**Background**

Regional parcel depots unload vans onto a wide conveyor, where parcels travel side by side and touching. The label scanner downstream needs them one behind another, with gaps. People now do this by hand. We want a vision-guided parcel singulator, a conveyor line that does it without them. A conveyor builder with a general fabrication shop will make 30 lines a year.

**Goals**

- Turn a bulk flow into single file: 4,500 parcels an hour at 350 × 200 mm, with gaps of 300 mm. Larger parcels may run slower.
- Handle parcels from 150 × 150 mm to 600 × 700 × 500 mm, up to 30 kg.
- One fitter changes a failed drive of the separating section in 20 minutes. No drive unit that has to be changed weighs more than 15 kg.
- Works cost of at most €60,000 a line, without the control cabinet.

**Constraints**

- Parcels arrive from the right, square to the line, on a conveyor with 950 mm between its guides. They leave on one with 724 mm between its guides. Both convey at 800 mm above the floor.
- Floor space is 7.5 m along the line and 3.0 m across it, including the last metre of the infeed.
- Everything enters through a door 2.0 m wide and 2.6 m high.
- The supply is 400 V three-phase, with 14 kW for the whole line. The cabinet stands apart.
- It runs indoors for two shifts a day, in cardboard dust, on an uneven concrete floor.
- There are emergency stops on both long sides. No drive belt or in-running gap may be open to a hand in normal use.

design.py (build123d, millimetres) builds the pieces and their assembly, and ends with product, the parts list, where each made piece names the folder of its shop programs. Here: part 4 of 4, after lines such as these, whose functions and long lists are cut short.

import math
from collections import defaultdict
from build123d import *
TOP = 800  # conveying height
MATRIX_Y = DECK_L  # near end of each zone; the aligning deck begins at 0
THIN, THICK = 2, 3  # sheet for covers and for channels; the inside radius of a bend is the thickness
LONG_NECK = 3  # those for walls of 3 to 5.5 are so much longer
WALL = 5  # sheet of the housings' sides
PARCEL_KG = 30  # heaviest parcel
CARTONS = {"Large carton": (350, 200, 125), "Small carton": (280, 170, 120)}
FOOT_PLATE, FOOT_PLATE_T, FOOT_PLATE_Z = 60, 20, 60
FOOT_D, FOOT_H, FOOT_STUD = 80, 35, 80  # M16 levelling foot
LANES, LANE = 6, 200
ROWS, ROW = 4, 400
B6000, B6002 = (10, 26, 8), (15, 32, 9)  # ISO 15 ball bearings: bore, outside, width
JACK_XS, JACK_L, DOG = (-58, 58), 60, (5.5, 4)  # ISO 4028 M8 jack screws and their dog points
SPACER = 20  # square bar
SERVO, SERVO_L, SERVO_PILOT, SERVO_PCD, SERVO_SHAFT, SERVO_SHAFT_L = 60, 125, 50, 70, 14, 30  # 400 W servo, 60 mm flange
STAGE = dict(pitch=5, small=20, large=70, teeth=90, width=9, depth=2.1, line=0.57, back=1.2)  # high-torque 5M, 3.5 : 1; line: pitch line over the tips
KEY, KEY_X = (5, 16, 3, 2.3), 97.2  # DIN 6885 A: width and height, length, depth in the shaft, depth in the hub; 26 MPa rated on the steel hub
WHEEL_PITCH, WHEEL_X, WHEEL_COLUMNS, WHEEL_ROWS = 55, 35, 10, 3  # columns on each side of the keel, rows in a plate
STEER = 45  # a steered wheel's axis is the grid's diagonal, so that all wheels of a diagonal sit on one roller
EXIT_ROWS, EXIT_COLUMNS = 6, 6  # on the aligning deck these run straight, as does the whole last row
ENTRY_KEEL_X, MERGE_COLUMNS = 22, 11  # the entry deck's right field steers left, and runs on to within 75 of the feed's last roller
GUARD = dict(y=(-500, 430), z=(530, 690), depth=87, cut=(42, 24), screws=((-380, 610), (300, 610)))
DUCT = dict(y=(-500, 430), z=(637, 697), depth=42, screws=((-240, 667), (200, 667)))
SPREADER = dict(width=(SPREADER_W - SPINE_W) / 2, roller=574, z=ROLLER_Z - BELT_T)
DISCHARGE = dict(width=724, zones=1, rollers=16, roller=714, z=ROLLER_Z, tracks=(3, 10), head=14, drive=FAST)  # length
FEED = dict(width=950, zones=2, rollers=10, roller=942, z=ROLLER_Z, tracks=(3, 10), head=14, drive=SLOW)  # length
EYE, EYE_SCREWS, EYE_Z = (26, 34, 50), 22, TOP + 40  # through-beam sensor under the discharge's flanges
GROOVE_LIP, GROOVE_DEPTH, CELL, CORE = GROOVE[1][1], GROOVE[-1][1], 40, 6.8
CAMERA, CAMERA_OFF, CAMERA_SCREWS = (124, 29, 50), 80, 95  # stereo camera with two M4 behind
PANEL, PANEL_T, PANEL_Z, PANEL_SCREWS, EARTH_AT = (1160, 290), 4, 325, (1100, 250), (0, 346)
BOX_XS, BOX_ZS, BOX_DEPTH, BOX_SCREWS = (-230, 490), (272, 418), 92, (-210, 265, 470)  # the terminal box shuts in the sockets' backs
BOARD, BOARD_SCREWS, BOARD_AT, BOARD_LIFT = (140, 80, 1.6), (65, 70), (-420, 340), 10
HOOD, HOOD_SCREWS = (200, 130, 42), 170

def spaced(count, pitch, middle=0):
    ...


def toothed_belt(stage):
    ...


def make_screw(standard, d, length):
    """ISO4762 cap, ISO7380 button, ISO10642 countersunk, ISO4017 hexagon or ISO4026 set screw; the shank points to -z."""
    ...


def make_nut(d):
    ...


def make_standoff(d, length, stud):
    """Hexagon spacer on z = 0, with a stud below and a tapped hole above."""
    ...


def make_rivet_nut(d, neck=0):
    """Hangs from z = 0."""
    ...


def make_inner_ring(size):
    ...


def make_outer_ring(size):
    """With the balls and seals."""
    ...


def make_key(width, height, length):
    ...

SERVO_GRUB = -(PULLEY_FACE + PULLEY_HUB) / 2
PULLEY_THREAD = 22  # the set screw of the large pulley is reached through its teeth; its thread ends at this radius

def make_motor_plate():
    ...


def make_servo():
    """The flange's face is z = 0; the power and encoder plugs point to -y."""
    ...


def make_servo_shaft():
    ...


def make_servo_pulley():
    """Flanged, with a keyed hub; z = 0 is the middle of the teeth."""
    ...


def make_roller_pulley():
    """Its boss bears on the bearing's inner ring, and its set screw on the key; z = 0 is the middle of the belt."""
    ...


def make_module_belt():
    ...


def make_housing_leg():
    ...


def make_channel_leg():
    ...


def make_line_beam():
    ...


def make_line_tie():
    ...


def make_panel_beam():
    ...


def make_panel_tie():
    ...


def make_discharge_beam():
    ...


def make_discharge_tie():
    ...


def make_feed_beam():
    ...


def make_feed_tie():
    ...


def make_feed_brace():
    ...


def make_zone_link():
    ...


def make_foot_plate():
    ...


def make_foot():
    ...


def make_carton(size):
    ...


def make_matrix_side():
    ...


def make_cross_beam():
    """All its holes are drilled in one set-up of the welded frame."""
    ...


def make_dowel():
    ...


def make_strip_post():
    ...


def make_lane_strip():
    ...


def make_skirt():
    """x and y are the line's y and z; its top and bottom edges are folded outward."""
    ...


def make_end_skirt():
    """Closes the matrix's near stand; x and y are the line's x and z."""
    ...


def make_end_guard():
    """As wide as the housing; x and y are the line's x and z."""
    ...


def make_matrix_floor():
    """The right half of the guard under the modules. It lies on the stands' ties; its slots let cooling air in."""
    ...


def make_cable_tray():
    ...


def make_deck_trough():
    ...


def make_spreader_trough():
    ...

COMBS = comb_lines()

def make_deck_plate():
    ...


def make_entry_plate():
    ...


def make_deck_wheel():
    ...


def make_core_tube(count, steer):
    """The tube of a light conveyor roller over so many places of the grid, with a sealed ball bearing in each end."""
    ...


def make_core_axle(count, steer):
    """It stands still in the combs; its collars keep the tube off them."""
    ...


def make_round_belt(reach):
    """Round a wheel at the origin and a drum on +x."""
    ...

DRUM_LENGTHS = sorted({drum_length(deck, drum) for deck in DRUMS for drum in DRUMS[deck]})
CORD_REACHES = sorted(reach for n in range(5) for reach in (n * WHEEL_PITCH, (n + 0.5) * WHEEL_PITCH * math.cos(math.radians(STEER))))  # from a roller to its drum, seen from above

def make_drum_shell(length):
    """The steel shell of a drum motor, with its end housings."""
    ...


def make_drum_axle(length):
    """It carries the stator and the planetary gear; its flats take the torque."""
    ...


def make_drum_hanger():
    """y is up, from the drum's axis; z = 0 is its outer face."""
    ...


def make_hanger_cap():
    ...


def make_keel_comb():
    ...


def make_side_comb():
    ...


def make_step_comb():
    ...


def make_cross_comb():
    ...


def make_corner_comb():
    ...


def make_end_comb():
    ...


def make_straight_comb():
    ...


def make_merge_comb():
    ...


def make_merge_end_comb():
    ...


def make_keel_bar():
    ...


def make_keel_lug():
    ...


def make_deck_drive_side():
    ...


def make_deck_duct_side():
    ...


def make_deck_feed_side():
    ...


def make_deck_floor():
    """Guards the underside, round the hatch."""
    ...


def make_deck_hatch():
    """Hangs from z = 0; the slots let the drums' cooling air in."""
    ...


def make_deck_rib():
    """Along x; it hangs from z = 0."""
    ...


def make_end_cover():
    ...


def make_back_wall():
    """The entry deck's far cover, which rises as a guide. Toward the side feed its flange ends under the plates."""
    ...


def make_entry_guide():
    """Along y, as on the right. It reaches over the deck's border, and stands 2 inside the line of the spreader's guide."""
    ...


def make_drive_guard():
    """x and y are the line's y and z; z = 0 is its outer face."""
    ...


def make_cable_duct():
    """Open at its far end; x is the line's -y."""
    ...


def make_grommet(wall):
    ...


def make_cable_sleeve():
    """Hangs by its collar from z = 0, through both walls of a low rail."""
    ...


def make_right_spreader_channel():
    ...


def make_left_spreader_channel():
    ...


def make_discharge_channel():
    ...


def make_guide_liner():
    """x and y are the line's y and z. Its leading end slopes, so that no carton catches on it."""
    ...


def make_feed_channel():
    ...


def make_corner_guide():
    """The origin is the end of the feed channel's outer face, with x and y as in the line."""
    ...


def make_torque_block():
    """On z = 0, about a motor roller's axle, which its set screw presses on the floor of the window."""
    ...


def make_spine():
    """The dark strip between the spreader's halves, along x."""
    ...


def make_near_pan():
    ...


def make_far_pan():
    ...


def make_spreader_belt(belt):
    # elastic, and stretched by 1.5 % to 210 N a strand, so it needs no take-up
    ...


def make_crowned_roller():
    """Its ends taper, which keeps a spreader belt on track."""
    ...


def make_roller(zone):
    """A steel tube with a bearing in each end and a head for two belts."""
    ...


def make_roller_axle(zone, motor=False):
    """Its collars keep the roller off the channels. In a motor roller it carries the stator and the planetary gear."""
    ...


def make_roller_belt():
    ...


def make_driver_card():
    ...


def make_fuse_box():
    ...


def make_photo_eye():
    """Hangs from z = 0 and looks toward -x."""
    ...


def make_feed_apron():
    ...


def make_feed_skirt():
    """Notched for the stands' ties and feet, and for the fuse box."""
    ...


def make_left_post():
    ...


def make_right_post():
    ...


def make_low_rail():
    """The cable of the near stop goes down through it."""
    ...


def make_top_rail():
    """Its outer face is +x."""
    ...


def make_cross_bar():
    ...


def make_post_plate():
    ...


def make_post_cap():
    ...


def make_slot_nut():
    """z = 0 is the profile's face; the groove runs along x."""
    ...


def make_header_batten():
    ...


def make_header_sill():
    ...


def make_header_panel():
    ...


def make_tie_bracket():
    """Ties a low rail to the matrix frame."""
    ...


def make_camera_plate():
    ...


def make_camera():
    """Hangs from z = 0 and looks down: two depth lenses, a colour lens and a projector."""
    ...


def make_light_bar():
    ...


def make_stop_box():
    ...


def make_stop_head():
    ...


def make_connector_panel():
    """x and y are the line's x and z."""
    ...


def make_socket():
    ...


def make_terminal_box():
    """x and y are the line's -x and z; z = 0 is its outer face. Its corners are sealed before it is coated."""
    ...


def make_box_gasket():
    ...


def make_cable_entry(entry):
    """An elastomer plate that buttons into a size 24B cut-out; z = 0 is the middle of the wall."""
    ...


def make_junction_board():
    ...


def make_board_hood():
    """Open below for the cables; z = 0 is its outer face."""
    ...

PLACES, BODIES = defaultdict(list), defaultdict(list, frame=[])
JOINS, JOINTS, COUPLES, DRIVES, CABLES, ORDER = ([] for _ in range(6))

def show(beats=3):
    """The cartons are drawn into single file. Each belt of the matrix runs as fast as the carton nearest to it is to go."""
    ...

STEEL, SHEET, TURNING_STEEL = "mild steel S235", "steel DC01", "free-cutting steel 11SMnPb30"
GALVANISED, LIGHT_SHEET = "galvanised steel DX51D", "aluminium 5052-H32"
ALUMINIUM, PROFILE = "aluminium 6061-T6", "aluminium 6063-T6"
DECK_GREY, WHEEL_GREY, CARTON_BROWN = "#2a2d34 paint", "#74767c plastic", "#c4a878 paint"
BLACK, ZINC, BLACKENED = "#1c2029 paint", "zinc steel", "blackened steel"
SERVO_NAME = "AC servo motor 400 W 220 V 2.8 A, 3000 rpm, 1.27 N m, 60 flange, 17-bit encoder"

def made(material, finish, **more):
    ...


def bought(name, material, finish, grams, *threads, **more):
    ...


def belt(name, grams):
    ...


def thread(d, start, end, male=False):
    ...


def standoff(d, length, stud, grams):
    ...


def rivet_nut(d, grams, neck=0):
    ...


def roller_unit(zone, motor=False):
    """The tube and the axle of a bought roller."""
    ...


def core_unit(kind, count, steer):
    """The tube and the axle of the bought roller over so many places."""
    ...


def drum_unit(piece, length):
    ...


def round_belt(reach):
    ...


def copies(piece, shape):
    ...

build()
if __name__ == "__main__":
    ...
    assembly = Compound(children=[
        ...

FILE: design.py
        *copies("Motor plate", make_motor_plate()),  # Motor plate
        *copies("Servo", make_servo()),  # Servo
        *copies("Servo shaft", make_servo_shaft()),  # Servo shaft
        *copies("Servo pulley", make_servo_pulley()),  # Servo pulley
        *copies("Roller pulley", make_roller_pulley()),  # Roller pulley
        *copies("Module toothed belt", toothed_belt(STAGE)),  # Module toothed belt
        *copies("Module belt", make_module_belt()),  # Module belt
        *copies("Roller key", make_key(KEY[0], KEY[0], KEY[1])),  # Roller key
        *copies("Idler bearing inner ring", make_inner_ring(B6000)),  # Idler bearing inner ring
        *copies("Idler bearing outer ring", make_outer_ring(B6000)),  # Idler bearing outer ring
        *copies("Drive bearing inner ring", make_inner_ring(B6002)),  # Drive bearing inner ring
        *copies("Drive bearing outer ring", make_outer_ring(B6002)),  # Drive bearing outer ring
        *copies("Housing leg", make_housing_leg()),  # Housing leg
        *copies("Channel leg", make_channel_leg()),  # Channel leg
        *copies("Line beam", make_line_beam()),  # Line beam
        *copies("Line tie", make_line_tie()),  # Line tie
        *copies("Panel beam", make_panel_beam()),  # Panel beam
        *copies("Panel tie", make_panel_tie()),  # Panel tie
        *copies("Discharge beam", make_discharge_beam()),  # Discharge beam
        *copies("Discharge tie", make_discharge_tie()),  # Discharge tie
        *copies("Feed beam", make_feed_beam()),  # Feed beam
        *copies("Feed tie", make_feed_tie()),  # Feed tie
        *copies("Feed brace", make_feed_brace()),  # Feed brace
        *copies("Foot plate", make_foot_plate()),  # Foot plate
        *copies("Zone link", make_zone_link()),  # Zone link
        *copies("Levelling foot", make_foot()),  # Levelling foot
        *copies("Foot nut", make_nut(16)),  # Foot nut
        *copies("Matrix side", make_matrix_side()),  # Matrix side
        *copies("Cross beam", make_cross_beam()),  # Cross beam
        *copies("Dowel", make_dowel()),  # Dowel
        *copies("Strip post", make_strip_post()),  # Strip post
        *copies("Lane strip", make_lane_strip()),  # Lane strip
        *copies("Skirt", make_skirt()),  # Skirt
        *copies("End skirt", make_end_skirt()),  # End skirt
        *copies("End guard", make_end_guard()),  # End guard
        *copies("Matrix floor", make_matrix_floor()),  # Matrix floor
        *copies("Cable tray", make_cable_tray()),  # Cable tray
        *copies("Deck trough", make_deck_trough()),  # Deck trough
        *copies("Spreader trough", make_spreader_trough()),  # Spreader trough
        *copies("Deck plate", make_deck_plate()),  # Deck plate
        *copies("Entry plate", make_entry_plate()),  # Entry plate
        *copies("Keel comb", make_keel_comb()),  # Keel comb
        *copies("Side comb", make_side_comb()),  # Side comb
        *copies("Step comb", make_step_comb()),  # Step comb
        *copies("Cross comb", make_cross_comb()),  # Cross comb
        *copies("Corner comb", make_corner_comb()),  # Corner comb
        *copies("End comb", make_end_comb()),  # End comb
        *copies("Straight comb", make_straight_comb()),  # Straight comb
        *copies("Merge comb", make_merge_comb()),  # Merge comb
        *copies("Merge end comb", make_merge_end_comb()),  # Merge end comb
        *copies("Keel bar", make_keel_bar()),  # Keel bar
        *copies("Deck wheel", make_deck_wheel()),  # Deck wheel
        *copies("Straight roller 6", make_core_tube(6, 0)),  # Straight roller 6
        *copies("Straight roller 6 axle", make_core_axle(6, 0)),  # Straight roller 6 axle
        *copies("Straight roller 10", make_core_tube(10, 0)),  # Straight roller 10
        *copies("Straight roller 10 axle", make_core_axle(10, 0)),  # Straight roller 10 axle
        *copies("Diagonal roller 1", make_core_tube(1, STEER)),  # Diagonal roller 1
        *copies("Diagonal roller 1 axle", make_core_axle(1, STEER)),  # Diagonal roller 1 axle
        *copies("Diagonal roller 2", make_core_tube(2, STEER)),  # Diagonal roller 2
        *copies("Diagonal roller 2 axle", make_core_axle(2, STEER)),  # Diagonal roller 2 axle
        *copies("Diagonal roller 3", make_core_tube(3, STEER)),  # Diagonal roller 3
        *copies("Diagonal roller 3 axle", make_core_axle(3, STEER)),  # Diagonal roller 3 axle
        *copies("Diagonal roller 4", make_core_tube(4, STEER)),  # Diagonal roller 4
        *copies("Diagonal roller 4 axle", make_core_axle(4, STEER)),  # Diagonal roller 4 axle
        *copies("Diagonal roller 5", make_core_tube(5, STEER)),  # Diagonal roller 5
        *copies("Diagonal roller 5 axle", make_core_axle(5, STEER)),  # Diagonal roller 5 axle
        *copies("Diagonal roller 6", make_core_tube(6, STEER)),  # Diagonal roller 6
        *copies("Diagonal roller 6 axle", make_core_axle(6, STEER)),  # Diagonal roller 6 axle
        *copies("Diagonal roller 7", make_core_tube(7, STEER)),  # Diagonal roller 7
        *copies("Diagonal roller 7 axle", make_core_axle(7, STEER)),  # Diagonal roller 7 axle
        *copies("Diagonal roller 8", make_core_tube(8, STEER)),  # Diagonal roller 8
        *copies("Diagonal roller 8 axle", make_core_axle(8, STEER)),  # Diagonal roller 8 axle
        *copies("Diagonal roller 9", make_core_tube(9, STEER)),  # Diagonal roller 9
        *copies("Diagonal roller 9 axle", make_core_axle(9, STEER)),  # Diagonal roller 9 axle
        *copies("Diagonal roller 10", make_core_tube(10, STEER)),  # Diagonal roller 10
        *copies("Diagonal roller 10 axle", make_core_axle(10, STEER)),  # Diagonal roller 10 axle
        *copies("Diagonal roller 11", make_core_tube(11, STEER)),  # Diagonal roller 11
        *copies("Diagonal roller 11 axle", make_core_axle(11, STEER)),  # Diagonal roller 11 axle
        *copies("Round belt 1", make_round_belt(CORD_REACHES[0])),  # Round belt 1
        *copies("Round belt 2", make_round_belt(CORD_REACHES[1])),  # Round belt 2
        *copies("Round belt 3", make_round_belt(CORD_REACHES[2])),  # Round belt 3
        *copies("Round belt 4", make_round_belt(CORD_REACHES[3])),  # Round belt 4
        *copies("Round belt 5", make_round_belt(CORD_REACHES[4])),  # Round belt 5
        *copies("Round belt 6", make_round_belt(CORD_REACHES[5])),  # Round belt 6
        *copies("Round belt 7", make_round_belt(CORD_REACHES[6])),  # Round belt 7
        *copies("Round belt 8", make_round_belt(CORD_REACHES[7])),  # Round belt 8
        *copies("Round belt 9", make_round_belt(CORD_REACHES[8])),  # Round belt 9
        *copies("Round belt 10", make_round_belt(CORD_REACHES[9])),  # Round belt 10
        *copies("Drum motor 1", make_drum_shell(DRUM_LENGTHS[0])),  # Drum motor 1
        *copies("Drum motor 1 axle", make_drum_axle(DRUM_LENGTHS[0])),  # Drum motor 1 axle
        *copies("Drum motor 2", make_drum_shell(DRUM_LENGTHS[1])),  # Drum motor 2
        *copies("Drum motor 2 axle", make_drum_axle(DRUM_LENGTHS[1])),  # Drum motor 2 axle
        *copies("Drum motor 3", make_drum_shell(DRUM_LENGTHS[2])),  # Drum motor 3
        *copies("Drum motor 3 axle", make_drum_axle(DRUM_LENGTHS[2])),  # Drum motor 3 axle
        *copies("Drum motor 4", make_drum_shell(DRUM_LENGTHS[3])),  # Drum motor 4
        *copies("Drum motor 4 axle", make_drum_axle(DRUM_LENGTHS[3])),  # Drum motor 4 axle
        *copies("Drum motor 5", make_drum_shell(DRUM_LENGTHS[4])),  # Drum motor 5
        *copies("Drum motor 5 axle", make_drum_axle(DRUM_LENGTHS[4])),  # Drum motor 5 axle
        *copies("Drum motor 6", make_drum_shell(DRUM_LENGTHS[5])),  # Drum motor 6
        *copies("Drum motor 6 axle", make_drum_axle(DRUM_LENGTHS[5])),  # Drum motor 6 axle
        *copies("Drum hanger", make_drum_hanger()),  # Drum hanger
        *copies("Hanger cap", make_hanger_cap()),  # Hanger cap
        *copies("Keel lug", make_keel_lug()),  # Keel lug
        *copies("Motor box", make_fuse_box()),  # Motor box
        *copies("Deck feed side", make_deck_feed_side()),  # Deck feed side
        *copies("Deck drive side", make_deck_drive_side()),  # Deck drive side
        *copies("Deck duct side", make_deck_duct_side()),  # Deck duct side
        *copies("Deck floor", make_deck_floor()),  # Deck floor
        *copies("Deck hatch", make_deck_hatch()),  # Deck hatch
        *copies("Deck rib", make_deck_rib()),  # Deck rib
        *copies("End cover", make_end_cover()),  # End cover
        *copies("Back wall", make_back_wall()),  # Back wall
        *copies("Entry guide", make_entry_guide()),  # Entry guide
        *copies("Drive guard", make_drive_guard()),  # Drive guard
        *copies("Cable duct", make_cable_duct()),  # Cable duct
        *copies("Drive guard standoff", make_standoff(6, GUARD["depth"] - THIN, 16)),  # Drive guard standoff
        *copies("Cable duct standoff", make_standoff(6, DUCT["depth"] - THIN, 16)),  # Cable duct standoff
        *copies("Lock nut", make_nut(6)),  # Lock nut
        *copies("Rivet nut M6", make_rivet_nut(6)),  # Rivet nut M6
        *copies("Rivet nut M8", make_rivet_nut(8)),  # Rivet nut M8
        *copies("Long rivet nut M6", make_rivet_nut(6, LONG_NECK)),  # Long rivet nut M6
        *copies("Long rivet nut M8", make_rivet_nut(8, LONG_NECK)),  # Long rivet nut M8
        *copies("Grommet", make_grommet(WALL)),  # Grommet
        *copies("Panel grommet", make_grommet(PANEL_T)),  # Panel grommet
        *copies("Skirt grommet", make_grommet(THIN)),  # Skirt grommet
        *copies("Cable sleeve", make_cable_sleeve()),  # Cable sleeve
        *copies("Spreader roller", make_crowned_roller()),  # Spreader roller
        *copies("Spreader roller axle", make_roller_axle(SPREADER)),  # Spreader roller axle
        *copies("Spreader motor roller", make_crowned_roller()),  # Spreader motor roller
        *copies("Spreader motor roller axle", make_roller_axle(SPREADER, motor=True)),  # Spreader motor roller axle
        *copies("Discharge roller", make_roller(DISCHARGE)),  # Discharge roller
        *copies("Discharge roller axle", make_roller_axle(DISCHARGE)),  # Discharge roller axle
        *copies("Discharge motor roller", make_roller(DISCHARGE)),  # Discharge motor roller
        *copies("Discharge motor roller axle", make_roller_axle(DISCHARGE, motor=True)),  # Discharge motor roller axle
        *copies("Feed roller", make_roller(FEED)),  # Feed roller
        *copies("Feed roller axle", make_roller_axle(FEED)),  # Feed roller axle
        *copies("Feed motor roller", make_roller(FEED)),  # Feed motor roller
        *copies("Feed motor roller axle", make_roller_axle(FEED, motor=True)),  # Feed motor roller axle
        *copies("Roller belt", make_roller_belt()),  # Roller belt
        *copies("Right spreader channel", make_right_spreader_channel()),  # Right spreader channel
        *copies("Left spreader channel", make_left_spreader_channel()),  # Left spreader channel
        *copies("Discharge channel", make_discharge_channel()),  # Discharge channel
        *copies("Feed channel", make_feed_channel()),  # Feed channel
        *copies("Corner guide", make_corner_guide()),  # Corner guide
        *copies("Torque block", make_torque_block()),  # Torque block
        *copies("Spine", make_spine()),  # Spine
        *copies("Near pan", make_near_pan()),  # Near pan
        *copies("Far pan", make_far_pan()),  # Far pan
        *copies("Near spreader belt", make_spreader_belt("Near")),  # Near spreader belt
        *copies("Far spreader belt", make_spreader_belt("Far")),  # Far spreader belt
        *copies("Guide liner", make_guide_liner()),  # Guide liner
        *copies("Feed skirt", make_feed_skirt()),  # Feed skirt
        *copies("Feed apron", make_feed_apron()),  # Feed apron
        *copies("Driver card", make_driver_card()),  # Driver card
        *copies("Fuse box", make_fuse_box()),  # Fuse box
        *copies("Photo eye", make_photo_eye()),  # Photo eye
        *copies("Left post", make_left_post()),  # Left post
        *copies("Right post", make_right_post()),  # Right post
        *copies("Low rail", make_low_rail()),  # Low rail
        *copies("Top rail", make_top_rail()),  # Top rail
        *copies("Cross bar", make_cross_bar()),  # Cross bar
        *copies("Post plate", make_post_plate()),  # Post plate
        *copies("Post cap", make_post_cap()),  # Post cap
        *copies("Slot nut", make_slot_nut()),  # Slot nut
        *copies("Header batten", make_header_batten()),  # Header batten
        *copies("Header sill", make_header_sill()),  # Header sill
        *copies("Header panel", make_header_panel()),  # Header panel
        *copies("Tie bracket", make_tie_bracket()),  # Tie bracket
        *copies("Camera plate", make_camera_plate()),  # Camera plate
        *copies("Camera", make_camera()),  # Camera
        *copies("Light bar", make_light_bar()),  # Light bar
        *copies("Stop box", make_stop_box()),  # Stop box
        *copies("Stop head", make_stop_head()),  # Stop head
        *copies("Connector panel", make_connector_panel()),  # Connector panel
        *copies("Servo socket", make_socket()),  # Servo socket
        *copies("Panel socket", make_socket()),  # Panel socket
        *copies("Encoder socket", make_socket()),  # Encoder socket
        *copies("Data socket", make_socket()),  # Data socket
        *copies("Terminal box", make_terminal_box()),  # Terminal box
        *copies("Box gasket", make_box_gasket()),  # Box gasket
        *copies("Box standoff", make_standoff(4, BOX_DEPTH - THIN, 4)),  # Box standoff
        *copies("Power cable entry", make_cable_entry("Power")),  # Power cable entry
        *copies("Encoder cable entry", make_cable_entry("Encoder")),  # Encoder cable entry
        *copies("Deck cable entry", make_cable_entry("Deck")),  # Deck cable entry
        *copies("Signal cable entry", make_cable_entry("Signal")),  # Signal cable entry
        *copies("Hood standoff", make_standoff(4, HOOD[2] - THIN, 4)),  # Hood standoff
        *copies("Junction board", make_junction_board()),  # Junction board
        *copies("Board standoff", make_standoff(3, BOARD_LIFT, 5)),  # Board standoff
        *copies("Board hood", make_board_hood()),  # Board hood
        *copies("Large carton", make_carton(CARTONS["Large carton"])),  # Large carton
        *copies("Small carton", make_carton(CARTONS["Small carton"])),  # Small carton
        *copies("Black screw M3x8", make_screw("ISO10642", 3, 8)),  # Black screw M3x8
        *copies("Black screw M4x12", make_screw("ISO10642", 4, 12)),  # Black screw M4x12
        *copies("Button screw M3x6", make_screw("ISO7380", 3, 6)),  # Button screw M3x6
        *copies("Button screw M4x8", make_screw("ISO7380", 4, 8)),  # Button screw M4x8
        *copies("Button screw M5x10", make_screw("ISO7380", 5, 10)),  # Button screw M5x10
        *copies("Button screw M5x14", make_screw("ISO7380", 5, 14)),  # Button screw M5x14
        *copies("Button screw M5x6", make_screw("ISO7380", 5, 6)),  # Button screw M5x6
        *copies("Button screw M5x8", make_screw("ISO7380", 5, 8)),  # Button screw M5x8
        *copies("Button screw M6x12", make_screw("ISO7380", 6, 12)),  # Button screw M6x12
        *copies("Button screw M6x16", make_screw("ISO7380", 6, 16)),  # Button screw M6x16
        *copies("Button screw M6x20", make_screw("ISO7380", 6, 20)),  # Button screw M6x20
        *copies("Cap screw M4x12", make_screw("ISO4762", 4, 12)),  # Cap screw M4x12
        *copies("Cap screw M5x12", make_screw("ISO4762", 5, 12)),  # Cap screw M5x12
        *copies("Cap screw M6x12", make_screw("ISO4762", 6, 12)),  # Cap screw M6x12
        *copies("Cap screw M6x16", make_screw("ISO4762", 6, 16)),  # Cap screw M6x16
        *copies("Cap screw M6x25", make_screw("ISO4762", 6, 25)),  # Cap screw M6x25
        *copies("Cap screw M8x35", make_screw("ISO4762", 8, 35)),  # Cap screw M8x35
        *copies("Cap screw M8x90", make_screw("ISO4762", 8, 90)),  # Cap screw M8x90
        *copies("Countersunk screw M5x20", make_screw("ISO10642", 5, 20)),  # Countersunk screw M5x20
        *copies("Countersunk screw M6x16", make_screw("ISO10642", 6, 16)),  # Countersunk screw M6x16
        *copies("Countersunk screw M6x20", make_screw("ISO10642", 6, 20)),  # Countersunk screw M6x20
        *copies("Hexagon bolt M8x25", make_screw("ISO4017", 8, 25)),  # Hexagon bolt M8x25
        *copies("Set screw M4x6", make_screw("ISO4026", 4, 6)),  # Set screw M4x6
        *copies("Set screw M5x10", make_screw("ISO4026", 5, 10)),  # Set screw M5x10
    ])

    pieces = {
        "Drive side plate": made(ALUMINIUM, BLACK),
        "Free side plate": made(ALUMINIUM, BLACK),
        "Module spacer": made(ALUMINIUM, "aluminium", threads=[thread(8, (x, -SPACER / 2, 0), (x, SPACER / 2, 0)) for x in JACK_XS]),
        "Module foot": made(ALUMINIUM, "aluminium"),
        "Slider bed": made("stainless steel 304", "stainless steel"),
        "Idler roller": made(STEEL, ZINC),
        "Idler axle": made(TURNING_STEEL, BLACKENED),
        "Tension yoke": made(ALUMINIUM, "aluminium"),
        "Jack screw": bought("socket screw with dog point, DIN 915, M8, 60 long", "steel", BLACKENED, 18, thread(8, (0, 0, JACK_L - DOG[1]), (0, 0, 0), True)),
        "Jack nut": {"bought": "ISO4032 M8", "finish": ZINC},
        "Drive roller": made("steel C45", BLACKENED),
        "Lagging": made("rubber NBR", "black rubber"),
        "Motor plate": made(STEEL, ZINC),
        "Servo": bought(SERVO_NAME, "aluminium", "black paint", 1210),
        "Servo shaft": bought(SERVO_NAME, "steel", "steel", 90),
        "Servo pulley": bought("timing pulley 5M, 20 teeth, 9 mm belt, bore 14, keyway", "steel", BLACKENED, 90, thread(4, (0, -SERVO_SHAFT / 2, SERVO_GRUB), (0, -13, SERVO_GRUB))),
        "Roller pulley": bought("timing pulley 5M without hub, 70 teeth, 9 mm belt, bore 15, keyway", "steel", BLACKENED, 700, thread(5, (B6002[0] / 2 + KEY[3], 0, 0), (PULLEY_THREAD, 0, 0))),
        "Module toothed belt": belt("high-torque timing belt 5M, 9 wide, endless, 450 long, 90 teeth", 17),
        "Module belt": belt("endless conveyor belt, PVC on polyester, 155 x 2, 1073 long", 380),
        "Roller key": bought("shaft key, round ends, 5 x 5, 16 long", "steel C45", "steel", 3),
        "Idler bearing inner ring": {"bought": "BEARING 6000"},
        "Idler bearing outer ring": {"bought": "BEARING 6000"},
        "Drive bearing inner ring": {"bought": "BEARING 6002"},
        "Drive bearing outer ring": {"bought": "BEARING 6002"},
        "Housing leg": made(STEEL, BLACK),
        "Channel leg": made(STEEL, BLACK),
        "Line beam": made(STEEL, BLACK),
        "Line tie": made(STEEL, BLACK),
        "Panel beam": made(STEEL, BLACK),
        "Panel tie": made(STEEL, BLACK),
        "Discharge beam": made(STEEL, BLACK),
        "Discharge tie": made(STEEL, BLACK),
        "Feed beam": made(STEEL, BLACK),
        "Feed tie": made(STEEL, BLACK),
        "Feed brace": made(STEEL, BLACK),
        "Foot plate": made(STEEL, BLACK, threads=[thread(16, (0, 0, 0), (0, 0, FOOT_PLATE_T))]),
        "Zone link": made(STEEL, ZINC),
        "Levelling foot": bought("steel machine foot, stud M16 x 80, fixed base 80", "steel", ZINC, 650, thread(16, (0, 0, FOOT_H), (0, 0, FOOT_H + FOOT_STUD), True)),
        "Foot nut": {"bought": "ISO4032 M16", "finish": ZINC},
        "Matrix side": made(STEEL, BLACK),
        "Cross beam": made(STEEL, BLACK),
        "Dowel": {"bought": "ISO2338 8x16"},
        "Strip post": made(STEEL, BLACK),
        "Lane strip": made(ALUMINIUM, "aluminium"),
        "Skirt": made(SHEET, BLACK),
        "End skirt": made(SHEET, BLACK),
        "End guard": made(SHEET, BLACK),
        "Matrix floor": made(LIGHT_SHEET, BLACK),
        "Cable tray": made(GALVANISED, ZINC),
        "Deck trough": made(LIGHT_SHEET, BLACK),
        "Spreader trough": made(LIGHT_SHEET, BLACK),
        "Deck plate": made(STEEL, DECK_GREY),
        "Entry plate": made(STEEL, DECK_GREY),
        **{name: made(STEEL, BLACK) for name in COMBS},
        "Keel bar": made(STEEL, BLACKENED),
        "Deck wheel": made("rubber NBR", WHEEL_GREY),
        **{name: piece for count in (EXIT_COLUMNS, WHEEL_COLUMNS) for name, piece in core_unit("Straight", count, 0)},
        **{name: piece for count in range(1, MERGE_COLUMNS + 1) for name, piece in core_unit("Diagonal", count, STEER)},
        **{f"Round belt {k}": round_belt(reach) for k, reach in enumerate(CORD_REACHES, 1)},
        **{name: piece for k, length in enumerate(DRUM_LENGTHS, 1) for name, piece in drum_unit(f"Drum motor {k}", length)},
        "Drum hanger": made(STEEL, BLACK),
        "Hanger cap": made(STEEL, ZINC),
        "Keel lug": made(STEEL, BLACK),
        "Motor box": bought("die-cast terminal box 175 x 80 x 57 with lugs, six glands and terminals, 500 V 16 A", "aluminium", "aluminium", 750),
        "Deck feed side": made(STEEL, BLACK),
        "Deck drive side": made(STEEL, BLACK),
        "Deck duct side": made(STEEL, BLACK),
        "Deck floor": made(LIGHT_SHEET, BLACK),
        "Deck hatch": made(LIGHT_SHEET, BLACK),
        "Deck rib": made(STEEL, BLACK),
        "End cover": made(SHEET, BLACK),
        "Back wall": made(STEEL, BLACK),
        "Entry guide": made(STEEL, BLACK),
        "Drive guard": made(SHEET, BLACK),
        "Cable duct": made(SHEET, BLACK),
        "Drive guard standoff": standoff(6, GUARD["depth"] - THIN, 16, 56),
        "Cable duct standoff": standoff(6, DUCT["depth"] - THIN, 16, 26),
        "Lock nut": {"bought": "ISO4032 M6", "finish": ZINC},
        "Rivet nut M6": rivet_nut(6, 4),
        "Rivet nut M8": rivet_nut(8, 6),
        "Long rivet nut M6": rivet_nut(6, 5, LONG_NECK),
        "Long rivet nut M8": rivet_nut(8, 7, LONG_NECK),
        "Grommet": bought("cable grommet for a hole of 32 in a wall of 5", "rubber", "black rubber", 5),
        "Panel grommet": bought("cable grommet for a hole of 32 in a wall of 4", "rubber", "black rubber", 5),
        "Skirt grommet": bought("cable grommet for a hole of 32 in a wall of 2", "rubber", "black rubber", 4),
        "Cable sleeve": bought("push-in sleeve grommet for a cable of 6 in a hole of 11", "rubber", "black rubber", 4),
        "Spreader roller": roller_unit(SPREADER)[0],
        "Spreader roller axle": roller_unit(SPREADER)[1],
        "Spreader motor roller": roller_unit(SPREADER, motor=True)[0],
        "Spreader motor roller axle": roller_unit(SPREADER, motor=True)[1],
        "Discharge roller": roller_unit(DISCHARGE)[0],
        "Discharge roller axle": roller_unit(DISCHARGE)[1],
        "Discharge motor roller": roller_unit(DISCHARGE, motor=True)[0],
        "Discharge motor roller axle": roller_unit(DISCHARGE, motor=True)[1],
        "Feed roller": roller_unit(FEED)[0],
        "Feed roller axle": roller_unit(FEED)[1],
        "Feed motor roller": roller_unit(FEED, motor=True)[0],
        "Feed motor roller axle": roller_unit(FEED, motor=True)[1],
        "Roller belt": belt("elastic ribbed belt PJ, 2 ribs, for a roller pitch of 57", 3),
        "Right spreader channel": made(STEEL, BLACK),
        "Left spreader channel": made(STEEL, BLACK),
        "Discharge channel": made(STEEL, BLACK),
        "Feed channel": made(STEEL, BLACK),
        "Corner guide": made(STEEL, BLACK),
        "Torque block": made(STEEL, BLACKENED),
        "Spine": made(STEEL, BLACK),
        "Near pan": made(GALVANISED, ZINC),
        "Far pan": made(GALVANISED, ZINC),
        "Near spreader belt": belt("endless elastic conveyor belt, white PU with a low-friction back, 564 x 2, 1490 long", 1900) | {"finish": "#e4e4e0 plastic"},
        "Far spreader belt": belt("endless elastic conveyor belt, grey PU with a low-friction back, 564 x 2, 2810 long", 3600) | {"finish": "#a3a3a0 plastic"},
        "Guide liner": made("stainless steel 304", "stainless steel"),
        "Feed skirt": made(SHEET, BLACK),
        "Feed apron": made(SHEET, "#55565a paint"),
        "Driver card": bought("motor roller driver 48 V 4 A with CAN bus, IP54", "ABS", "dark grey plastic", 80),
        "Fuse box": bought("die-cast terminal box 175 x 80 x 57 with lugs, glands and a fuse 16 A, 48 V", "aluminium", "aluminium", 700),
        "Photo eye": bought("through-beam photoelectric sensor 24 V 0.5 W", "ABS", "black plastic", 45, *(thread(3, (0, y, 0), (0, y, -8)) for y in spaced(2, EYE_SCREWS))),
        "Left post": made(PROFILE, BLACK),
        "Right post": made(PROFILE, BLACK),
        "Low rail": made(PROFILE, BLACK),
        "Top rail": made(PROFILE, BLACK),
        "Cross bar": made(PROFILE, BLACK),
        "Post plate": made(STEEL, BLACKENED, threads=[thread(16, (0, 0, 0), (0, 0, FOOT_PLATE_T))]),
        "Post cap": bought("end cap for profile 80 x 80", "PA6", "black plastic", 22),
        "Slot nut": bought("sliding nut for slot 8, M6", "steel", ZINC, 12, thread(6, (0, 0, 1.2 - GROOVE_LIP), (0, 0, -6.4 - GROOVE_LIP))),
        "Header batten": made(ALUMINIUM, BLACK),
        "Header sill": made(ALUMINIUM, BLACK),
        "Header panel": made(SHEET, BLACK),
        "Tie bracket": made(STEEL, BLACK),
        "Camera plate": made(STEEL, BLACK),
        "Camera": bought("stereo depth camera 1280 x 800, 30 fps, IP67, PoE 5 W", "aluminium", "aluminium", 220, *(thread(4, (x, 0, 0), (x, 0, -7)) for x in spaced(2, CAMERA_SCREWS))),
        "Light bar": bought("LED light bar 24 V 10 W", "aluminium", "white plastic", 700),
        "Stop box": bought("boxed mushroom stop switch, latching, 2 NC, 24 V 3 A", "ABS", "yellow plastic", 130),
        "Stop head": bought("boxed mushroom stop switch, latching, 2 NC, 24 V 3 A", "PA6", "red plastic", 15),
        "Connector panel": made(STEEL, BLACK),
        "Servo socket": bought("heavy-duty connector, keyed bulkhead socket size 24B, 108 poles and earth, 250 V 10 A", "aluminium", "grey paint", 260),
        "Panel socket": bought("heavy-duty connector, keyed bulkhead socket size 24B, 46 poles and earth, 500 V 16 A", "aluminium", "grey paint", 260),
        "Encoder socket": bought("heavy-duty connector, keyed bulkhead socket size 24B, modular, 12 screened inserts of 4 poles, 50 V", "aluminium", "grey paint", 380),
        "Data socket": bought("heavy-duty connector, keyed bulkhead socket size 24B, modular, 2 screened Gigabit Ethernet inserts of 8 poles, 50 V", "aluminium", "grey paint", 280),
        "Terminal box": made(SHEET, BLACK),
        "Box gasket": bought("self-adhesive EPDM foam tape 10 x 3", "foam", "black rubber", 8),
        "Box standoff": standoff(4, BOX_DEPTH - THIN, 4, 29),
        "Power cable entry": bought("grommet plate with strain relief, size 24B, for 24 cables of 7", "rubber", "grey rubber", 50),
        "Encoder cable entry": bought("grommet plate with strain relief, size 24B, for 24 cables of 6", "rubber", "grey rubber", 50),
        "Deck cable entry": bought("grommet plate with strain relief, size 24B, for 2 cables of 9", "rubber", "grey rubber", 50),
        "Signal cable entry": bought("grommet plate with strain relief, size 24B, for 5 cables of 5 to 8", "rubber", "grey rubber", 50),
        "Hood standoff": standoff(4, HOOD[2] - THIN, 4, 12),
        "Junction board": made("FR4", "green plastic"),
        "Board standoff": standoff(3, BOARD_LIFT, 5, 2),
        "Board hood": made(SHEET, BLACK),
        "Large carton": bought("shipping carton 350 x 200 x 125", "card", CARTON_BROWN, 300, prop=True),
        "Small carton": bought("shipping carton 280 x 170 x 120", "card", CARTON_BROWN, 220, prop=True),
        "Black screw M3x8": {"bought": "ISO10642 M3x8", "finish": BLACKENED},
        "Black screw M4x12": {"bought": "ISO10642 M4x12", "finish": BLACKENED},
        "Button screw M3x6": {"bought": "ISO7380 M3x6", "finish": ZINC},
        "Button screw M4x8": {"bought": "ISO7380 M4x8", "finish": ZINC},
        "Button screw M5x10": {"bought": "ISO7380 M5x10", "finish": ZINC},
        "Button screw M5x14": {"bought": "ISO7380 M5x14", "finish": ZINC},
        "Button screw M5x6": {"bought": "ISO7380 M5x6", "finish": ZINC},
        "Button screw M5x8": {"bought": "ISO7380 M5x8", "finish": ZINC},
        "Button screw M6x12": {"bought": "ISO7380 M6x12", "finish": ZINC},
        "Button screw M6x16": {"bought": "ISO7380 M6x16", "finish": ZINC},
        "Button screw M6x20": {"bought": "ISO7380 M6x20", "finish": ZINC},
        "Cap screw M4x12": {"bought": "ISO4762 M4x12", "finish": BLACKENED},
        "Cap screw M5x12": {"bought": "ISO4762 M5x12", "finish": BLACKENED},
        "Cap screw M6x12": {"bought": "ISO4762 M6x12", "finish": BLACKENED},
        "Cap screw M6x16": {"bought": "ISO4762 M6x16", "finish": BLACKENED},
        "Cap screw M6x25": {"bought": "ISO4762 M6x25", "finish": BLACKENED},
        "Cap screw M8x35": {"bought": "ISO4762 M8x35", "finish": BLACKENED},
        "Cap screw M8x90": {"bought": "ISO4762 M8x90", "finish": BLACKENED},
        "Countersunk screw M5x20": {"bought": "ISO10642 M5x20", "finish": ZINC},
        "Countersunk screw M6x16": {"bought": "ISO10642 M6x16", "finish": ZINC},
        "Countersunk screw M6x20": {"bought": "ISO10642 M6x20", "finish": BLACKENED},
        "Hexagon bolt M8x25": {"bought": "ISO4017 M8x25", "finish": ZINC},
        "Set screw M4x6": {"bought": "ISO4026 M4x6", "finish": ZINC},
        "Set screw M5x10": {"bought": "ISO4026 M5x10", "finish": ZINC},
    }

    product = {
        "name": "Vision-guided parcel singulator",
        "yearly": 30,
        "pieces": {name: piece if "bought" in piece else {"folder": name.lower().replace(" ", "_"), **piece} for name, piece in pieces.items()},
        "bodies": dict(BODIES),
        "joins": JOINS,
        "joints": JOINTS,
        "couples": COUPLES,
        "drives": DRIVES,
        # The cabinet (400 V, 3 x 32 A) stands apart; its cables end at the six sockets of the connector panel.
        # Socket "power": 24 servo drives behind a transformer, 220 V, 2.8 A rated and 8.4 A peak; to each servo an orange cable 4 x 0.75 mm2.
        # Sockets "encoders": 5 V, 0.15 A from each drive; to each encoder a green cable of two screened pairs, on a screened insert of its own.
        # Socket "decks": two inverters, 400 V, 2.3 A rated and 3.6 A peak, each by 4 x 1.5 mm2 and a pair to a deck's motor box. From there a lead of 7 x 0.5 mm2 goes to each of
        # its five drums; their thermal switches lie in series and stop the inverter. The socket's earth goes by 10 mm2 to the panel's stud,
        # on to the zone links, and through the bolts' masked seats to every frame; each servo and drum has an earth core of its own.
        # Socket "signals": two branches of 48 V, each fused 16 A in the cabinet, by 2 x 2.5 mm2 and a CAN pair to the driver cards (4 A peak), each with a lead
        # to its motor roller. One feeds side feed and right spreader (four cards), the other discharge and left spreader (three); only CAN runs between them.
        # On the same socket, by 8 x 0.5 mm2 to the junction board's plug J1: 24 V, 2 A, the lights' command and both stop channels.
        # Socket "data": Gigabit Ethernet with 48 V, 0.1 A for each camera, by four screened pairs.
        # The cables to the other zones belong to the matrix; on site they are laid in the troughs and connected at their devices.
        "cables": CABLES,
        "order": ORDER,
        "show": show(),
        "tools": [{"on": "Module belt-3", "at": [-LANE / 2, MATRIX_Y + ROW / 2, TOP], "payload_kg": PARCEL_KG}],
        "carries": [{"on": [copy], "newtons": 10 * PARCEL_KG} for copy in ("Slider bed-3", "Discharge roller-3")],
        "spec": {"grams": 1550000, "volts": 400, "watts": 14000},
    }
